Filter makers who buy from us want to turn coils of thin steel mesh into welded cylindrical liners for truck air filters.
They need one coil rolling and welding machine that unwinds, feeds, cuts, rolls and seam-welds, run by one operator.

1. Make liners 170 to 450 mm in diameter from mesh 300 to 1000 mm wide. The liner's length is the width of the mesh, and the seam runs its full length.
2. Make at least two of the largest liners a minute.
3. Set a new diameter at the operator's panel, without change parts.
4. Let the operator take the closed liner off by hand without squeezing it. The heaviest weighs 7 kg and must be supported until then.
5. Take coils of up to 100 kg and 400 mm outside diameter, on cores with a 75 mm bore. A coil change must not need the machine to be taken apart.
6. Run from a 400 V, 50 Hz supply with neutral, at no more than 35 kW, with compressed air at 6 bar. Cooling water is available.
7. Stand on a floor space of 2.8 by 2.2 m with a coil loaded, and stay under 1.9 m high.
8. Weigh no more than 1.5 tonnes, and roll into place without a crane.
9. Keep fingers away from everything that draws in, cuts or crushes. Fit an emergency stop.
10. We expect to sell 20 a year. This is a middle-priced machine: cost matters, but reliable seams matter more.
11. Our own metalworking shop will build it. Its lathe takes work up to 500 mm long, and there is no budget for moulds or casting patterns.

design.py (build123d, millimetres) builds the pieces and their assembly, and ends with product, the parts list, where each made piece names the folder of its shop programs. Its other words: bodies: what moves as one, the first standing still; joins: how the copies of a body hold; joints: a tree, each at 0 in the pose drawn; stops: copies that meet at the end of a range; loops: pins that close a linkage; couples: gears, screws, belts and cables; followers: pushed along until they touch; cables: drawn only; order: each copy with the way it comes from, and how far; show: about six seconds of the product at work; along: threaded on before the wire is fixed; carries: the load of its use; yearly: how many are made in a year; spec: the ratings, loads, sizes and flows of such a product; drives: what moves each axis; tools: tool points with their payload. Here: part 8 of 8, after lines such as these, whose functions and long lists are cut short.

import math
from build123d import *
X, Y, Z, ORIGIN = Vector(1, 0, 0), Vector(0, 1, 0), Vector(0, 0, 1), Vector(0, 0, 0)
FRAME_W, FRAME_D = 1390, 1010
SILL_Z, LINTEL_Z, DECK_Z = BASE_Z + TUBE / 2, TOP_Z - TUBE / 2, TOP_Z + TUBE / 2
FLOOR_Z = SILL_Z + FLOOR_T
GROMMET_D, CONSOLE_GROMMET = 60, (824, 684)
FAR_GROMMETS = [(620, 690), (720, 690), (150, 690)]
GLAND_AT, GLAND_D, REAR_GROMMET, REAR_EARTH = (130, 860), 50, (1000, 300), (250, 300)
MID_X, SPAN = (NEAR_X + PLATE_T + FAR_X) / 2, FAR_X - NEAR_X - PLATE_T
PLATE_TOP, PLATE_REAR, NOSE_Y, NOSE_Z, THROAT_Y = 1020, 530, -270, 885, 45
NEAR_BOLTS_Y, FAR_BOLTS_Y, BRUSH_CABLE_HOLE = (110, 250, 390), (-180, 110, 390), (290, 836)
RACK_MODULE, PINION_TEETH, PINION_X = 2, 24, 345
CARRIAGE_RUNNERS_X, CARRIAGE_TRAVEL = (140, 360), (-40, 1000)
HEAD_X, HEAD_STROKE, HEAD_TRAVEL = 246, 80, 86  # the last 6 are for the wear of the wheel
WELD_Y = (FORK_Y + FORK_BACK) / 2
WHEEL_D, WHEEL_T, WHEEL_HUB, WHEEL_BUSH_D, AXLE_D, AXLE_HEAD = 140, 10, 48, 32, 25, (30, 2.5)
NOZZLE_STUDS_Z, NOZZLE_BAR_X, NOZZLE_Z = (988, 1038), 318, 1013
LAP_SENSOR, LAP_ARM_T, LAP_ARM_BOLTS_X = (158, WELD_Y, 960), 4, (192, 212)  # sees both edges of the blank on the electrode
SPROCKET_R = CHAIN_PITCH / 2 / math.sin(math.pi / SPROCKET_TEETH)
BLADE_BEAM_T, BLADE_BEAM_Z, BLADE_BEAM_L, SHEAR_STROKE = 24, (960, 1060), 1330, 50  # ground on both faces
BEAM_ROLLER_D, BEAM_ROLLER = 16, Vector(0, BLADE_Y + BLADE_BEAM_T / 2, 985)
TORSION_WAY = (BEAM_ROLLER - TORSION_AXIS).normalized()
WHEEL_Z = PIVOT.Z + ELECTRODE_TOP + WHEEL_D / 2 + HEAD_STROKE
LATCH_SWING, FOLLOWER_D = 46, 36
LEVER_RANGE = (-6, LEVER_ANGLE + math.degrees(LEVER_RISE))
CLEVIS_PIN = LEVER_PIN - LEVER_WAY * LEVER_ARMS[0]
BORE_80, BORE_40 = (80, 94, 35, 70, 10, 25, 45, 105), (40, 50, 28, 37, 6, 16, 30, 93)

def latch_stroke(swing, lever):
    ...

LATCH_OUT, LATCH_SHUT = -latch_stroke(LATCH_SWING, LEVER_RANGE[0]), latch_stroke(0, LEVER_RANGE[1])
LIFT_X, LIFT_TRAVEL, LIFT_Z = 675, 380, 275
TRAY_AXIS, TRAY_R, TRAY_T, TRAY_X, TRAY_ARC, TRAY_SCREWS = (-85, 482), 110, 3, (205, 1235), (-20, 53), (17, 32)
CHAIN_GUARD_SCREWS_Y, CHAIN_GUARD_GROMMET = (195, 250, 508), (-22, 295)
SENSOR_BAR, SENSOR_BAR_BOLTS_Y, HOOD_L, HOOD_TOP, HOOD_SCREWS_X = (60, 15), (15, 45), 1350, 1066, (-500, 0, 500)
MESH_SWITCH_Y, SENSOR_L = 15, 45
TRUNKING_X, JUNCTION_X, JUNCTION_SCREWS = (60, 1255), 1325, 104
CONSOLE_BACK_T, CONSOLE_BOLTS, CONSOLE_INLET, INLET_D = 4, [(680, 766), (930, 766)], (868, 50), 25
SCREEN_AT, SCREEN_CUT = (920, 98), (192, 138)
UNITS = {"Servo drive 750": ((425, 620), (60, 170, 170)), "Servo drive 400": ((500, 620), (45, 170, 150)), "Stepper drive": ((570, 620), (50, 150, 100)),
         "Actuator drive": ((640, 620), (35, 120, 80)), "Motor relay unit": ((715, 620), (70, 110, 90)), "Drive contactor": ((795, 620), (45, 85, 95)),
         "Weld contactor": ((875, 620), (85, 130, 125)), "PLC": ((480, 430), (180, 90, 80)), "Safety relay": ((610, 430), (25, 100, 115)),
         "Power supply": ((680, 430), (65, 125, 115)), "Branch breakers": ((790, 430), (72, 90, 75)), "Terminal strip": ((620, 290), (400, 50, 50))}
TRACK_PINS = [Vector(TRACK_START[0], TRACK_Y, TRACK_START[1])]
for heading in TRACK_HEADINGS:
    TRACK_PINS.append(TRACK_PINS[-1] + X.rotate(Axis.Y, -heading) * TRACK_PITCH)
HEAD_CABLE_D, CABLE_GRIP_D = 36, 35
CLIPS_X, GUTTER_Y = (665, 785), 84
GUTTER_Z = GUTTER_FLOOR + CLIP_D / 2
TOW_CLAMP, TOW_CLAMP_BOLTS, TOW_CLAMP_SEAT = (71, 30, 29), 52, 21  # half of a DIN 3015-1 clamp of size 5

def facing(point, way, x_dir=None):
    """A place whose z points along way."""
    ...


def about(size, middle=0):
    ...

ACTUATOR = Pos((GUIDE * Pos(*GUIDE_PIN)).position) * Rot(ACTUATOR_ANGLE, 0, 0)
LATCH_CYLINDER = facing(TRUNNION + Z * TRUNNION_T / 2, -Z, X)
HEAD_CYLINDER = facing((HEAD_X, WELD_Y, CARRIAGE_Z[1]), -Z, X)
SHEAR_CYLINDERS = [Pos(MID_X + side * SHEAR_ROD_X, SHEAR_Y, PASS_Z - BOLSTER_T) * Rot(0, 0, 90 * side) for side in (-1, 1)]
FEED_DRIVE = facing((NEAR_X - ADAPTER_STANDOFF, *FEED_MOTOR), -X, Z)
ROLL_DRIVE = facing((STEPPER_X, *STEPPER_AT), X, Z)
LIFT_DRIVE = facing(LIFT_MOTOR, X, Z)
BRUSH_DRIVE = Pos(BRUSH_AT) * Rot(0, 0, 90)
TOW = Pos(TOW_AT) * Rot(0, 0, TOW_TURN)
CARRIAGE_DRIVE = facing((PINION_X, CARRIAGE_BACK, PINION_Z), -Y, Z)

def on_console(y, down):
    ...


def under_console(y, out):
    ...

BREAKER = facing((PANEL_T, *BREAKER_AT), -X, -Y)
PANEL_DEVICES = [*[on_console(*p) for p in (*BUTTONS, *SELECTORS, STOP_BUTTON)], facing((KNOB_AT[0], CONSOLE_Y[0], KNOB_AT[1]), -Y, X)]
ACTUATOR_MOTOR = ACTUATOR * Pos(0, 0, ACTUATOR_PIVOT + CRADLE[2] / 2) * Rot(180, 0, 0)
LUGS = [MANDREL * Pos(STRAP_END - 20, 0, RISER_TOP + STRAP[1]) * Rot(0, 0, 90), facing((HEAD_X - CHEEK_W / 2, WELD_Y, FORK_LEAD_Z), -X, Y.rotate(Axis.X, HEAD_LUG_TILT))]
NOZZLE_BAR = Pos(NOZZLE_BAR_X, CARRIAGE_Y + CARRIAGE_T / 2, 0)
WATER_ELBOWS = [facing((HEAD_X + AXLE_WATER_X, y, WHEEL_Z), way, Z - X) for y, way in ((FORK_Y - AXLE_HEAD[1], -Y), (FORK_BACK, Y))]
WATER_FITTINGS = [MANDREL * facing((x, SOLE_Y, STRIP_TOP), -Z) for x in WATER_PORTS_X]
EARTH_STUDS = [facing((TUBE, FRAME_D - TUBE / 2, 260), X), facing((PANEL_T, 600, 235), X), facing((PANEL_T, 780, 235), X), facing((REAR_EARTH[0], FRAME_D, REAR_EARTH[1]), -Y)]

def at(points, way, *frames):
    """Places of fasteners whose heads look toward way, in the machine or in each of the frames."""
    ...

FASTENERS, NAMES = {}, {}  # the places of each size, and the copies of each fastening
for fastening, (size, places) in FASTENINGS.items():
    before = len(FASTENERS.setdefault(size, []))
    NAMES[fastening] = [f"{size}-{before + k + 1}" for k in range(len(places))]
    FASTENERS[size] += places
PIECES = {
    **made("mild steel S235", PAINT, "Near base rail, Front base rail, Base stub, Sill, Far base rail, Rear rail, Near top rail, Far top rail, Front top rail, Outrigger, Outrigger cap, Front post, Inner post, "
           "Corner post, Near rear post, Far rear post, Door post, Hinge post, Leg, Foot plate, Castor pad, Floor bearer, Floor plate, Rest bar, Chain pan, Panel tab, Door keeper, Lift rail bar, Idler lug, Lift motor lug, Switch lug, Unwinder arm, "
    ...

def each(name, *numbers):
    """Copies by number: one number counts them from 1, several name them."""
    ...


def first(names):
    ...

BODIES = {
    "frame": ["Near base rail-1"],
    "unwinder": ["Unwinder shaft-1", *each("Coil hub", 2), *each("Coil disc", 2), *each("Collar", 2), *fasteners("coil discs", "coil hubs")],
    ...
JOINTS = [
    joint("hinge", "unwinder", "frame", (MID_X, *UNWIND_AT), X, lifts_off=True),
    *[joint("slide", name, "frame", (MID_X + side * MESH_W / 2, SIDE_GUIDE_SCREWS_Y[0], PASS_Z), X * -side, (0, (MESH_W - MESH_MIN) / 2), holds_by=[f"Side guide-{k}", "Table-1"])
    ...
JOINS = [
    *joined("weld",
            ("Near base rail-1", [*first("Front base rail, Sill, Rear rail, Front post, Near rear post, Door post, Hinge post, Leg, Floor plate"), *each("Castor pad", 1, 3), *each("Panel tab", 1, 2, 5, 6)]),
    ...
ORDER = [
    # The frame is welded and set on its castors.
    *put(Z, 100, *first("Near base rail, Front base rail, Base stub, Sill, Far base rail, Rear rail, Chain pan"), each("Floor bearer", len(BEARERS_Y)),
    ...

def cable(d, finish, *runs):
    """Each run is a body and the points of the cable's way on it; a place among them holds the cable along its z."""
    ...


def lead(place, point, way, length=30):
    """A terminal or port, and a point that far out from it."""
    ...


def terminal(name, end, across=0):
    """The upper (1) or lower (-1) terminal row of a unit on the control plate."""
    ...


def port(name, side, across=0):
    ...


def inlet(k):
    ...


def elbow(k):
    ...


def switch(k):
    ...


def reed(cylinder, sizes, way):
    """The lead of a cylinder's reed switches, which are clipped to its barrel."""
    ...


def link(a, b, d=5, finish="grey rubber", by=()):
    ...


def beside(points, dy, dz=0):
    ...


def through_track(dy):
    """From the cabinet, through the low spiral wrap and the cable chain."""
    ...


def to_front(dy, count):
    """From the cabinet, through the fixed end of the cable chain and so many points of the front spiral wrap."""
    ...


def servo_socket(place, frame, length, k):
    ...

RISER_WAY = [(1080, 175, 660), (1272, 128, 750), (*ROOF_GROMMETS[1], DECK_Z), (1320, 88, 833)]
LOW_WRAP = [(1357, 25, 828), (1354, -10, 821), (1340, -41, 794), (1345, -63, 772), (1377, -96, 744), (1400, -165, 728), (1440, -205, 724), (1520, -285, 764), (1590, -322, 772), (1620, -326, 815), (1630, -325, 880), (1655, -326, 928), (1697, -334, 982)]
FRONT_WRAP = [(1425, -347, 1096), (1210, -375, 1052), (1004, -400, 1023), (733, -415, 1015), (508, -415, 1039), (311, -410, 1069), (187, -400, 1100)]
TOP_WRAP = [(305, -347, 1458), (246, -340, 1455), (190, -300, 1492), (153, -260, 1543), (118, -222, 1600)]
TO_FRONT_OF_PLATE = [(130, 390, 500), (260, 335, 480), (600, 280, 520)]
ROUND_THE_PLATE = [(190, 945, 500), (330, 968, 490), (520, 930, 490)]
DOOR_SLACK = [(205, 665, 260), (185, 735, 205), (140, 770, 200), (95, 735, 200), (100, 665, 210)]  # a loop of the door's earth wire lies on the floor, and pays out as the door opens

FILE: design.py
# Between the near clip and the tow clamp lie 1500 of free welding cable. Nothing holds the points of this loop: it rolls along the gutter and
# over the shear guard at half the carriage's speed, and its lower run pays out into the upper one. It is drawn where it rests at the near end
LOOP_LOWER_RUN = [(440, GUTTER_Y, GUTTER_Z), (340, GUTTER_Y, GUTTER_Z), (250, 82, 1053), (175, 76, 1062), (50, 57, 1072), (-56, 84, 1042)]
LOOP_BEND = [(-118, 157, 1031), (-132, 250, 1054), (-98, 320, 1109), (-29, 342, 1168)]
LOOP_UPPER_RUN = [(54, 314, 1201), (121, 240, 1204), (166, 106, 1204)]
EARTH, BLACK_LEAD, BLUE_WRAP, BLUE_TUBE, RED_TUBE = "green rubber", "black rubber", "#1b8fe0 plastic", "#1747c8 plastic", "#e8321e plastic"

# Supply rails
#   400 V, 100 A: mains cable through its gland, main breaker. Weld contactor (95 A), thyristor controller, 35 kVA transformer (88 A).
#   6.7 V, about 3 kA at 20 % duty through 2 milliohms: transformer, two water-cooled cables, copper strap of the insulated electrode and insulated fork of the wheel.
#     The secondary is bonded to earth through the earthing reactor, which passes a fault current but no welding current.
#   220 V, 16 A (one phase and neutral): branch breaker, drive contactor, then
#     Servo drive 750 (5 A, 15 A peak): feed servo, power and encoder cables.
#     Servo drive 400 (2.8 A, 9 A peak): carriage servo, power and encoder cables through the cable chain.
#     Stepper drive (7 A): forming stepper. Motor relay unit (3 A): lift motor with its brake, and brush motor. The lift motor's encoder goes to the PLC.
#   24 V, 10 A: power supply, fed by the 6 A branch breaker ahead of the contactors, then
#     PLC; touch screen, buttons, selectors and knob (console terminals, console cable, terminal strip, PLC); valve island coils, through the safety relay;
#     Actuator drive (4.2 A), through a pole of the drive contactor: linear stepper of the guide sheet, in the front wrap;
#     PLC inputs: both ends of carriage and tube support, guide home, reed switches of shear, latch and head, mesh sensor by the junction box, lap sensor, water flow switch, air pressure switch.
#     The transformer's thermostat goes to the weld controller.
#   Both poles of the stop button and the reset button go by the console cable and the terminal strip to the safety relay, which reports to the PLC.
#     It opens both contactors and cuts the valves' coils; their check valves hold blade, latch and head where they stand.
#   Every power cable has an earth core, bonded at the terminal strip, from which earth wires run to studs on the frame, side door, breaker panel and rear panel.
# Air, 6 bar: air unit, valve island, flow valves of the latch and shear; the head's lines pass its two regulators; the fourth valve blows the wheel clean.
# Water, in a closed loop: manifold, weld controller, transformer, both welding cables, and back by the transformer's outlet to the manifold.
#   From the head's lug it passes through the wheel's axle before it returns; a pair of hoses takes it out and back under the electrode.
# The customer's air and water hoses end at the air unit and the manifold; they and the passages inside bought units are not drawn
CABLES = [
    cable(28, BLACK_LEAD, ["frame", (454, 2254, 14), (141, 2223, 14), (-48, 1976, 14), (-15, 1453, 20), (110, 1150, 30), (185, 1000, 35), (145, 885, 70), (*GLAND_AT, SILL_Z - 45), (*GLAND_AT, FLOOR_Z + 15), (80, 845, 300), *lead(BREAKER, (0, -82, -31), -Y, 40)[::-1]]),
    link(lead(BREAKER, (-25, 82, -31), Y, 50), terminal("Weld contactor", 1), 18, BLACK_LEAD, [(80, 868, 672)]),
    link(terminal("Weld contactor", -1), port("Weld controller", -1), 18, BLACK_LEAD, [(130, 900, 535), *ROUND_THE_PLATE, (630, 800, 520)]),
    link(port("Weld controller", 1), port("Transformer", -1), 18, BLACK_LEAD, [(850, 735, 610), (960, 700, 660)]),
    link(lead(BREAKER, (25, 82, -31), Y, 50), terminal("Branch breakers", 1), 9, BLACK_LEAD, [(90, 800, 620), (150, 790, 500)]),
    link(terminal("Branch breakers", -1, -18), terminal("Drive contactor", 1), 9, BLACK_LEAD, [(140, 825, 440), (120, 815, 640)]),
    link(terminal("Branch breakers", -1, 18), terminal("Power supply", 1), 7, BLACK_LEAD, [(140, 745, 420)]),
    link(terminal("Drive contactor", -1, -17), terminal("Actuator drive", 1), by=[(150, 760, 700)]),
    *[link(terminal("Drive contactor", -1, x), terminal(name, 1), 7, BLACK_LEAD, [(105, (UNITS[name][0][0] + 795) / 2, 640 + x)]) for name, x in (("Servo drive 750", -12), ("Servo drive 400", -4), ("Stepper drive", 4), ("Motor relay unit", 12))],
    *[link(terminal("Power supply", -1, x), terminal(name, -1), by=[(135, (UNITS[name][0][0] + 680) / 2, z)]) for name, x, z in (("PLC", -18, 350), ("Safety relay", -6, 365), ("Terminal strip", 6, 320))],
    link(terminal("Power supply", -1, 18), terminal("Drive contactor", 1, 14), by=[(110, 700, 400), (100, 770, 620)]),
    *[link(terminal("PLC", 1, 70 - 25 * k), terminal(name, -1, 10), by=[(100, (UNITS[name][0][0] + 420 + 25 * k) / 2, 510)]) for k, name in enumerate(("Servo drive 750", "Servo drive 400", "Stepper drive", "Actuator drive", "Motor relay unit"))],
    *[link(terminal("Safety relay", 1, x), terminal(name, -1, 16), by=[(120, 730, 520 + x)]) for name, x in (("Drive contactor", 4), ("Weld contactor", -4))],
    link(terminal("PLC", -1, 60), port("Valve island", -1), 8, by=[(230, 365, 370), (360, 350, 370), (600, 410, 400)]),
    link(terminal("Safety relay", -1, 6), port("Valve island", -1, 6), by=[(150, 500, 340), (230, 355, 355), (360, 340, 355), (590, 400, 410)]),
    link(port("Weld controller", -1, -15), port("Transformer", -1, 12), by=[(800, 715, 620), (950, 700, 690)]),
    link(terminal("PLC", -1, 40), port("Weld controller", -1, 15), 6, by=[(220, 355, 385), (360, 342, 385), (560, 600, 520)]),
    # Console and stop circuit
    *[link(lead(place, (0, 8, -32), -Z, 10), terminal("Console terminals", 1, 7 * k - 32), 3, by=[(-85 + 6 * k, 880, 850)]) for k, place in enumerate(PANEL_DEVICES)],
    link(lead(PANEL_DEVICES[7], (0, -8, -32), -Z, 10), terminal("Console terminals", 1, 31), 3, by=[(-40, 880, 840)]),
    link(lead(on_console(*SCREEN_AT), (20, 0, -30), -Z, 15), terminal("Console terminals", -1, -25), 6),
    cable(14, "grey rubber", ["frame", *terminal("Console terminals", -1), (-55, 915, 832), *lead(under_console(*CONSOLE_INLET), (0, 0, -20), Z, 60), (-40, 835, 700), (0, *CONSOLE_GROMMET), (70, 790, 700), (95, 680, 480), *terminal("Terminal strip", 1)[::-1]]),
    *[link(terminal("Terminal strip", 1, 30 + 10 * k), terminal("Safety relay", 1, 4 * k - 8), 4, by=[(165, 585 - 6 * k, 350), (150, 595 - 6 * k, 450)]) for k in range(3)],
    *[link(terminal("Terminal strip", 1, x), terminal("PLC", -1, x - 140), d, by=[(205, 620 - x, 345)]) for x, d in ((105, 10), (125, 6))],
    link(terminal("Safety relay", -1, -6), terminal("PLC", -1, -80), 4, by=[(165, 590, 370)]),
    # Earth
    cable(8, EARTH, ["frame", (*GLAND_AT, FLOOR_Z + 10), (150, 830, 225), *terminal("Terminal strip", -1, -185)[::-1]]),
    *[link(terminal("Terminal strip", -1, x), lead(EARTH_STUDS[k], Z * 13, Z), 6, EARTH, [by]) for k, x, by in ((0, -170, (170, 900, 250)), (2, -140, (140, 770, 240)), (3, -155, (225, 900, 300)))],
    cable(6, EARTH, ["frame", *terminal("Terminal strip", -1, -20), *DOOR_SLACK], ["side door", (60, 610, 230), *lead(EARTH_STUDS[1], Z * 9, Z)[::-1]]),
    link(port("Transformer", 1), port("Earthing reactor", 1), 8, BLACK_LEAD, [(1215, 470, 610), (1226, 370, 480)]),
    link(port("Earthing reactor", -1), terminal("Terminal strip", -1, 190), 8, EARTH, [(1000, 300, 380), (420, 320, 270), (270, 350, 250)]),
    # Motors
    *[link(terminal("Servo drive 750", 1, 15 - 30 * k), servo_socket(FEED_DRIVE, 80, 245, k), 8, "orange rubber" if k else "grey rubber", [(112 - 14 * k, 388, 755), (108 - 16 * k, 380, DECK_Z), (150 - 20 * k, 362, 836)]) for k in (0, 1)],
    *[cable(7, "grey rubber", ["frame", *terminal("Servo drive 400", -1, -6 - 8 * k), *beside(TO_FRONT_OF_PLATE, 0, 10 * k)], *through_track(22 - 8 * k),
            ["carriage", (372, -330 - 8 * k, 1488), (335, -300, 1502), (330, -190, 1480), (420, -60, 1400), *servo_socket(CARRIAGE_DRIVE, 60, 195, k)[::-1]]) for k in (0, 1)],
    cable(8, BLACK_LEAD, ["frame", *terminal("Stepper drive", -1, -12), (115, 470, 505), *beside(TO_FRONT_OF_PLATE, 0, -12), (1250, 165, 660), (FRAME_W, *FAR_GROMMETS[2]), (1465, 100, 700), (1475, -200, 770),
                          *lead(ROLL_DRIVE, (-43, 0, -80), -X)[::-1]]),
    cable(6, BLACK_LEAD, ["frame", *terminal("Actuator drive", -1, -8), (110, 480, 495), *beside(TO_FRONT_OF_PLATE, 0, -22)], to_front(-10, 3),
          ["cradle", (900, -395, 1020), (840, -385, 1060), *lead(ACTUATOR_MOTOR, (43, 0, -60), X)[::-1]]),
    link(terminal("Motor relay unit", -1, -20), lead(LIFT_DRIVE, (45, 0, -26), X), 8, BLACK_LEAD, [(105, 500, 485), (130, 380, 460), (300, 310, 420), (600, 215, 400)]),
    link(terminal("PLC", -1, 52), lead(LIFT_DRIVE, (0, 0, -255), -Z), by=[(215, 350, 378), (325, 250, 320)]),
    cable(14, BLACK_LEAD, ["frame", *terminal("Motor relay unit", 1, -20), (100, 600, 735), (100, 425, 760), (100, 402, DECK_Z), (88, 355, 840), (70, 305, 837), (55, *BRUSH_CABLE_HOLE), (30, *BRUSH_CABLE_HOLE), (0, *BRUSH_CABLE_HOLE),
                           (*CHAIN_GUARD_GROMMET, DECK_Z), (-32, 318, 765), (-45, 345, 700), (-50, 264, 659), *lead(BRUSH_DRIVE, (42, 0, -70), X, 50)[::-1]]),
    # Sensors
    cable(4, "grey rubber", ["frame", *terminal("PLC", 1, -60), (120, 440, 490), *beside(TO_FRONT_OF_PLATE, 0, 20)], to_front(-4, 3), ["cradle", (900, -385, 965), (800, -370, 935), *switch(4)]),
    cable(4, "grey rubber", ["frame", *terminal("PLC", 1, -70), (120, 440, 484), *beside(TO_FRONT_OF_PLATE, 0, 26)], to_front(2, 7), ["frame", (135, -340, 1170), (100, -275, 1270), *switch(0)]),
    cable(4, "grey rubber", ["frame", *terminal("PLC", 1, -76), (120, 440, 478), *beside(TO_FRONT_OF_PLATE, 0, 31)], to_front(-16, 1), ["frame", (1385, -300, 1110), (1380, -262, 1200), *switch(1)]),
    *[link(terminal("PLC", -1, x), switch(k)[::-1], 4, by=[(220, 340, 360), (480, 135, z)]) for k, x, z in ((2, 75, 320), (3, 81, 600))],
    link(terminal("PLC", -1, 68), reed(SHEAR_CYLINDERS[0], BORE_80, -X)[::-1], 4, by=[(215, 365, 400), (175, 355, 640)]),
    cable(4, "grey rubber", ["frame", *terminal("PLC", 1, -82), (120, 440, 472), *beside(TO_FRONT_OF_PLATE, 0, 36)], to_front(12, 7), ["latch cylinder", (140, -370, 1160), *reed(LATCH_CYLINDER, BORE_80, X)]),
    cable(4, "grey rubber", ["frame", *terminal("PLC", 1, -54), (120, 440, 496), *beside(TO_FRONT_OF_PLATE, 0, 41)], *through_track(-27),
          ["carriage", (340, -355, 1480), (310, -280, 1492), (305, -140, 1490), *reed(HEAD_CYLINDER, BORE_40, X)]),
    cable(4, "grey rubber", ["frame", *terminal("PLC", 1, -48), (120, 440, 502), *beside(TO_FRONT_OF_PLATE, 0, 46)], *through_track(28),
          ["carriage", (335, -322, 1484), (312, -318, 1510), (270, -280, 1500), (180, -200, 1462), (162, -150, 1425), (160, -148, 1160), (158, -100, 1075), *lead(facing(LAP_SENSOR, -Z), Z * -SENSOR_L, -Z, 25)[::-1]]),
    link(terminal("PLC", -1, 20), lead(Pos(JUNCTION_X, -16, PLATE_TOP + SENSOR_BAR[1] / 2), (44, 0, -35), X, 12), 6, by=[(215, 360, 400), (400, 320, 420), (1200, 190, 640), (1290, 136, 755), (1304, 130, DECK_Z), (1345, 112, 834), (1395, 70, 850), (1396, 12, 900), (1394, -5, 975)]),
    cable(4, "grey rubber", ["frame", (MID_X, MESH_SWITCH_Y, PLATE_TOP - 15 + SENSOR_L), (MID_X + 30, MESH_SWITCH_Y + 5, 1056), (1250, 20, 1045), (1410, 28, 1050), (1405, -12, 1050), (JUNCTION_X, -16, 1050), (JUNCTION_X - 10, -16, 1034)]),
    link(terminal("PLC", -1, -60), terminal("Water manifold", -1, 60), 4, by=[(180, 900, 340), (340, 970, 320), (900, 960, 300), (REAR_GROMMET[0] - 14, FRAME_D, REAR_GROMMET[1]), (940, 1100, 360)]),
    link(terminal("PLC", -1, -66), terminal("Air unit", -1, 40), 4, by=[(180, 900, 348), (340, 970, 328), (900, 960, 312), (REAR_GROMMET[0] - 6, FRAME_D, REAR_GROMMET[1] + 12), (1040, 1105, 365)]),
    # Welding current
    cable(32, BLACK_LEAD, ["frame", *port("Transformer", 1, -16), (1280, 630, 675), (FRAME_W, *FAR_GROMMETS[0]), (1500, 570, 740), (1545, 380, 930), (1520, 140, 1045)], ["mandrel", *lead(LUGS[0], (62, 0, 11), X, 50)[::-1]]),
    cable(HEAD_CABLE_D, BLACK_LEAD, ["frame", facing(port("Transformer", 1, 18)[0], Z), (1250, 700, 650), (FRAME_W, *FAR_GROMMETS[1]), (1540, 660, 750), (1590, 420, 930), (1545, 200, 1060), (1440, 112, 1092), (1320, 88, 1066),
                                     *at([(x, GUTTER_Y, GUTTER_Z) for x in (1200, *CLIPS_X[::-1])], -X), *LOOP_LOWER_RUN, *LOOP_BEND],
          ["head", *LOOP_UPPER_RUN, *at([Y * y for y in about(TOW_CLAMP[1])[::-1]], -Y, TOW), *at([(62, 0, 11)], -X, LUGS[1])]),
    # Air
    link(terminal("Air unit", -1), port("Valve island", 1), 12, BLUE_TUBE, [(1070, 1110, 340), (REAR_GROMMET[0] + 10, FRAME_D, REAR_GROMMET[1] + 8), (905, 880, 330), (880, 540, 400)]),
    *[link(port("Valve island", -1, dy), inlet(k), 8, BLUE_TUBE if k % 2 else RED_TUBE, [(x, 330, 560)]) for k, dy, x in ((4, 3, 420), (5, -3, 400), (6, 3, 1050), (7, -3, 1070))],
    cable(8, "clear", ["frame", *port("Valve island", 1, -4), (900, 300, 520)], to_front(8, 7), ["latch cylinder", (110, -408, 1124), inlet(0)[0]]),
    cable(8, "clear", ["frame", *port("Valve island", 1, 4), (910, 300, 510)], to_front(16, 7), ["latch cylinder", (85, -416, 1165), (42, -412, 1266), *inlet(1)[::-1]]),
    cable(8, RED_TUBE, ["frame", *port("Valve island", 1, -2), (920, 300, 530)], *through_track(-2), ["carriage", *beside(TOP_WRAP, 0, 4), (135, -192, 1590), (125, -188, 1515), *elbow(3)[::-1]]),
    cable(8, BLUE_TUBE, ["frame", *port("Valve island", 1, 2), (930, 300, 520)], *through_track(6), ["carriage", *beside(TOP_WRAP, 0, -4), (122, -200, 1580), (132, -205, 1470), (134, -198, 1428), (120, -192, 1409), *elbow(1)[::-1]]),
    cable(8, BLUE_TUBE, ["carriage", *elbow(2), (70, -240, 1495), (170, -190, 1530), (240, -130, 1585), *inlet(3)[::-1]]),
    cable(8, RED_TUBE, ["carriage", *elbow(0), (22, -180, 1417), (18, -160, 1424), (26, -140, 1450), (70, -132, 1510), (150, -130, 1570), (232, -128, 1545), *inlet(2)[::-1]]),
    cable(6, "clear", ["frame", *port("Valve island", 1, 6), (940, 300, 540)], *through_track(-9),
          ["carriage", (335, -352, 1478), (312, -340, 1508), (296, -280, 1506), (296, -175, 1478), (298, -140, 1410), (298, -140, 1200), (312, -140, 1075), (352, -150, 1030), *lead(NOZZLE_BAR, (12, 0, NOZZLE_Z), X, 14)[::-1]]),
    # Water
    link(terminal("Water manifold", -1, -40), port("Weld controller", 1, 14), 12, BLUE_TUBE, [(950, 1090, 340), (REAR_GROMMET[0] - 4, FRAME_D, REAR_GROMMET[1] - 12), (890, 930, 340), (850, 830, 500)]),
    link(port("Weld controller", 1, -14), port("Transformer", -1, 20), 12, BLUE_TUBE, [(850, 715, 590), (960, 700, 640)]),
    link(port("Transformer", -1, -20), terminal("Water manifold", -1, 0), 12, RED_TUBE, [(930, 700, 600), (915, 920, 380), (REAR_GROMMET[0] + 8, FRAME_D, REAR_GROMMET[1] - 8), (940, 1110, 330)]),
    cable(12, "clear", ["frame", *port("Transformer", -1, -8), (1000, 400, 640)], *through_track(-18),
          ["carriage", *TOP_WRAP[:3], (140, -255, 1555), (42, -250, 1578), (-40, -230, 1550), (-127, -190, 1473), (-171, -150, 1382), (-89, -120, 1337), (45, -110, 1280)],
          ["head", (150, -70, 1245), *lead(LUGS[1], (40, -11, 11), -Y)[::-1]]),
    cable(10, RED_TUBE, ["frame", *port("Transformer", -1, 4), (1060, 420, 680), (1270, 185, 700), (FRAME_W, FAR_GROMMETS[2][0] + 10, FAR_GROMMETS[2][1] + 10), (1490, 120, 770), (1570, 30, 960)],
          ["mandrel", *lead(LUGS[0], (40, -11, 11), -Y, 45)[::-1]]),
    cable(6, "clear", ["head", *lead(LUGS[1], (28, 11, 11), Y, 10), (190, -82, 1138), (188, -112, 1120), *lead(WATER_ELBOWS[0], (21, 0, 13), X, 25)[::-1]]),
    cable(6, "clear", ["head", *at([(21, 0, 13)], X, WATER_ELBOWS[1]), *at([(50, 11, 11)], -Y, LUGS[1])]),
    *[cable(6, finish, ["frame", *port("Transformer", -1, 14 * side), (1020, 400, 650), *beside(RISER_WAY + LOW_WRAP[:2], 4 * side, -4), (1330, -30, 775), (1305 - 15 * k, -62, 755)],
            ["mandrel", *lead(WATER_FITTINGS[k], Z * 19, Z, 60)[::-1]]) for k, side, finish in ((0, -1, BLUE_TUBE), (1, 1, RED_TUBE))],
    # Spiral wrap round the bundles
    cable(26, BLUE_WRAP, ["frame", *LOW_WRAP]),
    cable(22, BLUE_WRAP, ["frame", *FRONT_WRAP]),
    cable(28, BLUE_WRAP, ["carriage", *TOP_WRAP]),
]

CHAIN_RATIO = math.pi * 2 * SPROCKET_R / 360  # mm of lift for a degree of its shaft
product = {
    "name": "Coil rolling and welding machine",
    "yearly": 20,
    "pieces": PIECES,
    "bodies": BODIES,
    "joins": JOINS,
    "joints": JOINTS,

    "loops": [{"between": ["latch rod", "latch lever"], "at": tuple(CLEVIS_PIN), "axis": tuple(X)},
              {"between": ["torsion shaft", "blade"], "type": "slot", "at": tuple(BEAM_ROLLER + X * MID_X), "axis": tuple(X), "along": tuple(TORSION_WAY)},
              {"between": ["guide rod", "guide"], "at": tuple(ACTUATOR.position), "axis": tuple(X)},
              {"between": ["track 1", "carriage"], "at": tuple(TRACK_PINS[0]), "axis": tuple(Y)}],
    "couples": [{"follows": "feed motor", "drive": "feed roll", "between": ["Sprocket-4", "Sprocket-1"], "belt": "Motor chain-1"},
                {"follows": "transfer roll", "drive": "feed roll", "between": ["Sprocket-3", "Sprocket-2"], "belt": "Feed chain-1"},
                {"follows": "upper feed roll", "drive": "feed roll", "ratio": -1, "between": ["Roll gear-2", "Roll gear-4"]},
                {"follows": "upper transfer roll", "drive": "transfer roll", "ratio": -1, "between": ["Roll gear-1", "Roll gear-3"]},
                {"follows": "roll motor", "drive": "front roll", "between": ["Motor pulley-1", "Roll pulley-1"], "belt": "Motor belt-1"},
                {"follows": "rear roll", "drive": "upper transfer roll", "between": ["Sprocket-8", "Sprocket-9"], "belt": "Forming chain-1"},
                {"follows": "pinion", "drive": "carriage", "ratio": -360 / (math.pi * RACK_MODULE * PINION_TEETH), "between": ["Pinion-1", "Rack-1"]},
                {"follows": "lift shaft", "drive": "tube support", "ratio": 1 / CHAIN_RATIO, "between": ["Sprocket-5", "Chain attachment-1"], "belt": "Lift chain-1"},
                {"follows": "lift motor", "drive": "lift shaft", "between": ["Lift motor sprocket-1", "Sprocket-7"], "belt": "Motor chain-2"},
                {"follows": "near idler", "drive": "lift shaft", "between": ["Idler sprocket-1", "Sprocket-5"], "belt": "Lift chain-1"},
                {"follows": "far idler", "drive": "lift shaft", "between": ["Idler sprocket-2", "Sprocket-6"], "belt": "Lift chain-2"}],
    "followers": [{"joint": "mandrel", "between": ["Mandrel end plate-1", "Cam follower-1"], "toward": -1}],
    "stops": [{"joint": "mandrel", "at": 0, "between": ["Mandrel root plate-1", NAMES["jacks"][0]]},
              {"joint": "latch lever", "at": LEVER_RANGE[1], "between": ["Latch lever-1", NAMES["latch stop"][0]]},
              {"joint": "electrode", "at": HEAD_TRAVEL, "between": ["Head runner-1", "Rail stop-7"]},
              {"joint": "latch swing", "at": 0, "between": ["Latch link-1", "Near upright-1"]},
              {"joint": "latch swing", "at": LATCH_SWING, "between": ["Latch rod-1", "Latch cylinder caps-1"]},
              *[{"joint": "carriage", "at": end, "between": [f"Carriage runner-{k}", f"Rail stop-{k}"]} for k, end in enumerate(CARRIAGE_TRAVEL, 1)],
              *[{"joint": "tube support", "at": end, "between": ["Lift runner-1", f"Rail stop-{k}"]} for k, end in ((3, 0), (4, LIFT_TRAVEL))]],
    "drives": [{"joint": "feed roll", "by": first("Feed servo, Feed servo shaft"), "rated": 34, "peak": 100, "speed": 840},
               {"joint": "front roll", "by": first("Stepper, Stepper shaft"), "rated": 11, "peak": 17, "speed": 840},
               {"joint": "shear", "by": first("Shear cylinder caps, Shear rod"), "rated": 5400, "peak": 5400, "speed": 100},
               {"joint": "latch", "by": first("Latch cylinder caps, Latch rod"), "rated": 2700, "peak": 3000, "speed": 100},
               {"joint": "guide rod", "by": first("Actuator, Actuator screw"), "rated": 800, "peak": 1200, "speed": 20},
               {"joint": "carriage", "by": first("Carriage servo, Carriage servo shaft"), "rated": 470, "peak": 1400, "speed": 400},
               {"joint": "electrode", "by": first("Head cylinder caps, Head rod"), "rated": 630, "peak": 750, "speed": 100},
               {"joint": "tube support", "by": first("Lift motor, Lift motor shaft"), "rated": 550, "peak": 600, "speed": 80, "brake": True},
               {"joint": "brush", "by": first("Brush motor, Brush motor shaft"), "rated": 1.5, "peak": 1.5, "speed": 2700}],
    "tools": [{"on": "Weld wheel-1", "at": (HEAD_X, WELD_Y, WHEEL_Z - WHEEL_D / 2), "payload_kg": 0}, {"on": "Tray-1", "at": (MID_X, TRAY_AXIS[0], TRAY_AXIS[1] - TRAY_R), "payload_kg": 7}],
    "carries": [{"on": ["Tray-1"], "newtons": 70}, {"on": each("Coil hub", 2), "newtons": 1000}],
    "cables": CABLES,
    "order": ORDER,
    "show": [{"move": {"latch": LATCH_SHUT, "latch swing": 0}, "seconds": 1},
             {"move": {"feed roll": 1440, "front roll": -1440, "guide rod": 30, "tube support": 300, "brush": 1440}, "seconds": 2},
             {"move": {"shear": SHEAR_STROKE}, "seconds": 0.4},
             {"move": {"shear": 0, "electrode": HEAD_STROKE}, "seconds": 0.6},
             {"move": {"carriage": CARRIAGE_TRAVEL[1]}, "seconds": 2.5},
             {"move": {"electrode": 0}, "seconds": 0.4},
             {"move": {"carriage": 0, "latch": latch_stroke(0, -4), "latch swing": 0, "guide rod": 0, "tube support": 0}, "seconds": 1.5},
             {"move": {"latch": latch_stroke(42, -4), "latch swing": 42}, "seconds": 1}],
    "spec": {"size": [2500, 1800, 1700], "grams": 1300000, "volts": 400, "watts": 35000,
             "flows": [{"of": "water", "bar": 3, "bore": 3, **{mouth: tuple((place * Pos(inside)).position) for mouth, place in zip(("in", "out"), places)}}
                       for places, inside in ((WATER_ELBOWS, (18, 0, 13)), (WATER_FITTINGS, (0, 0, 16)))]},
}
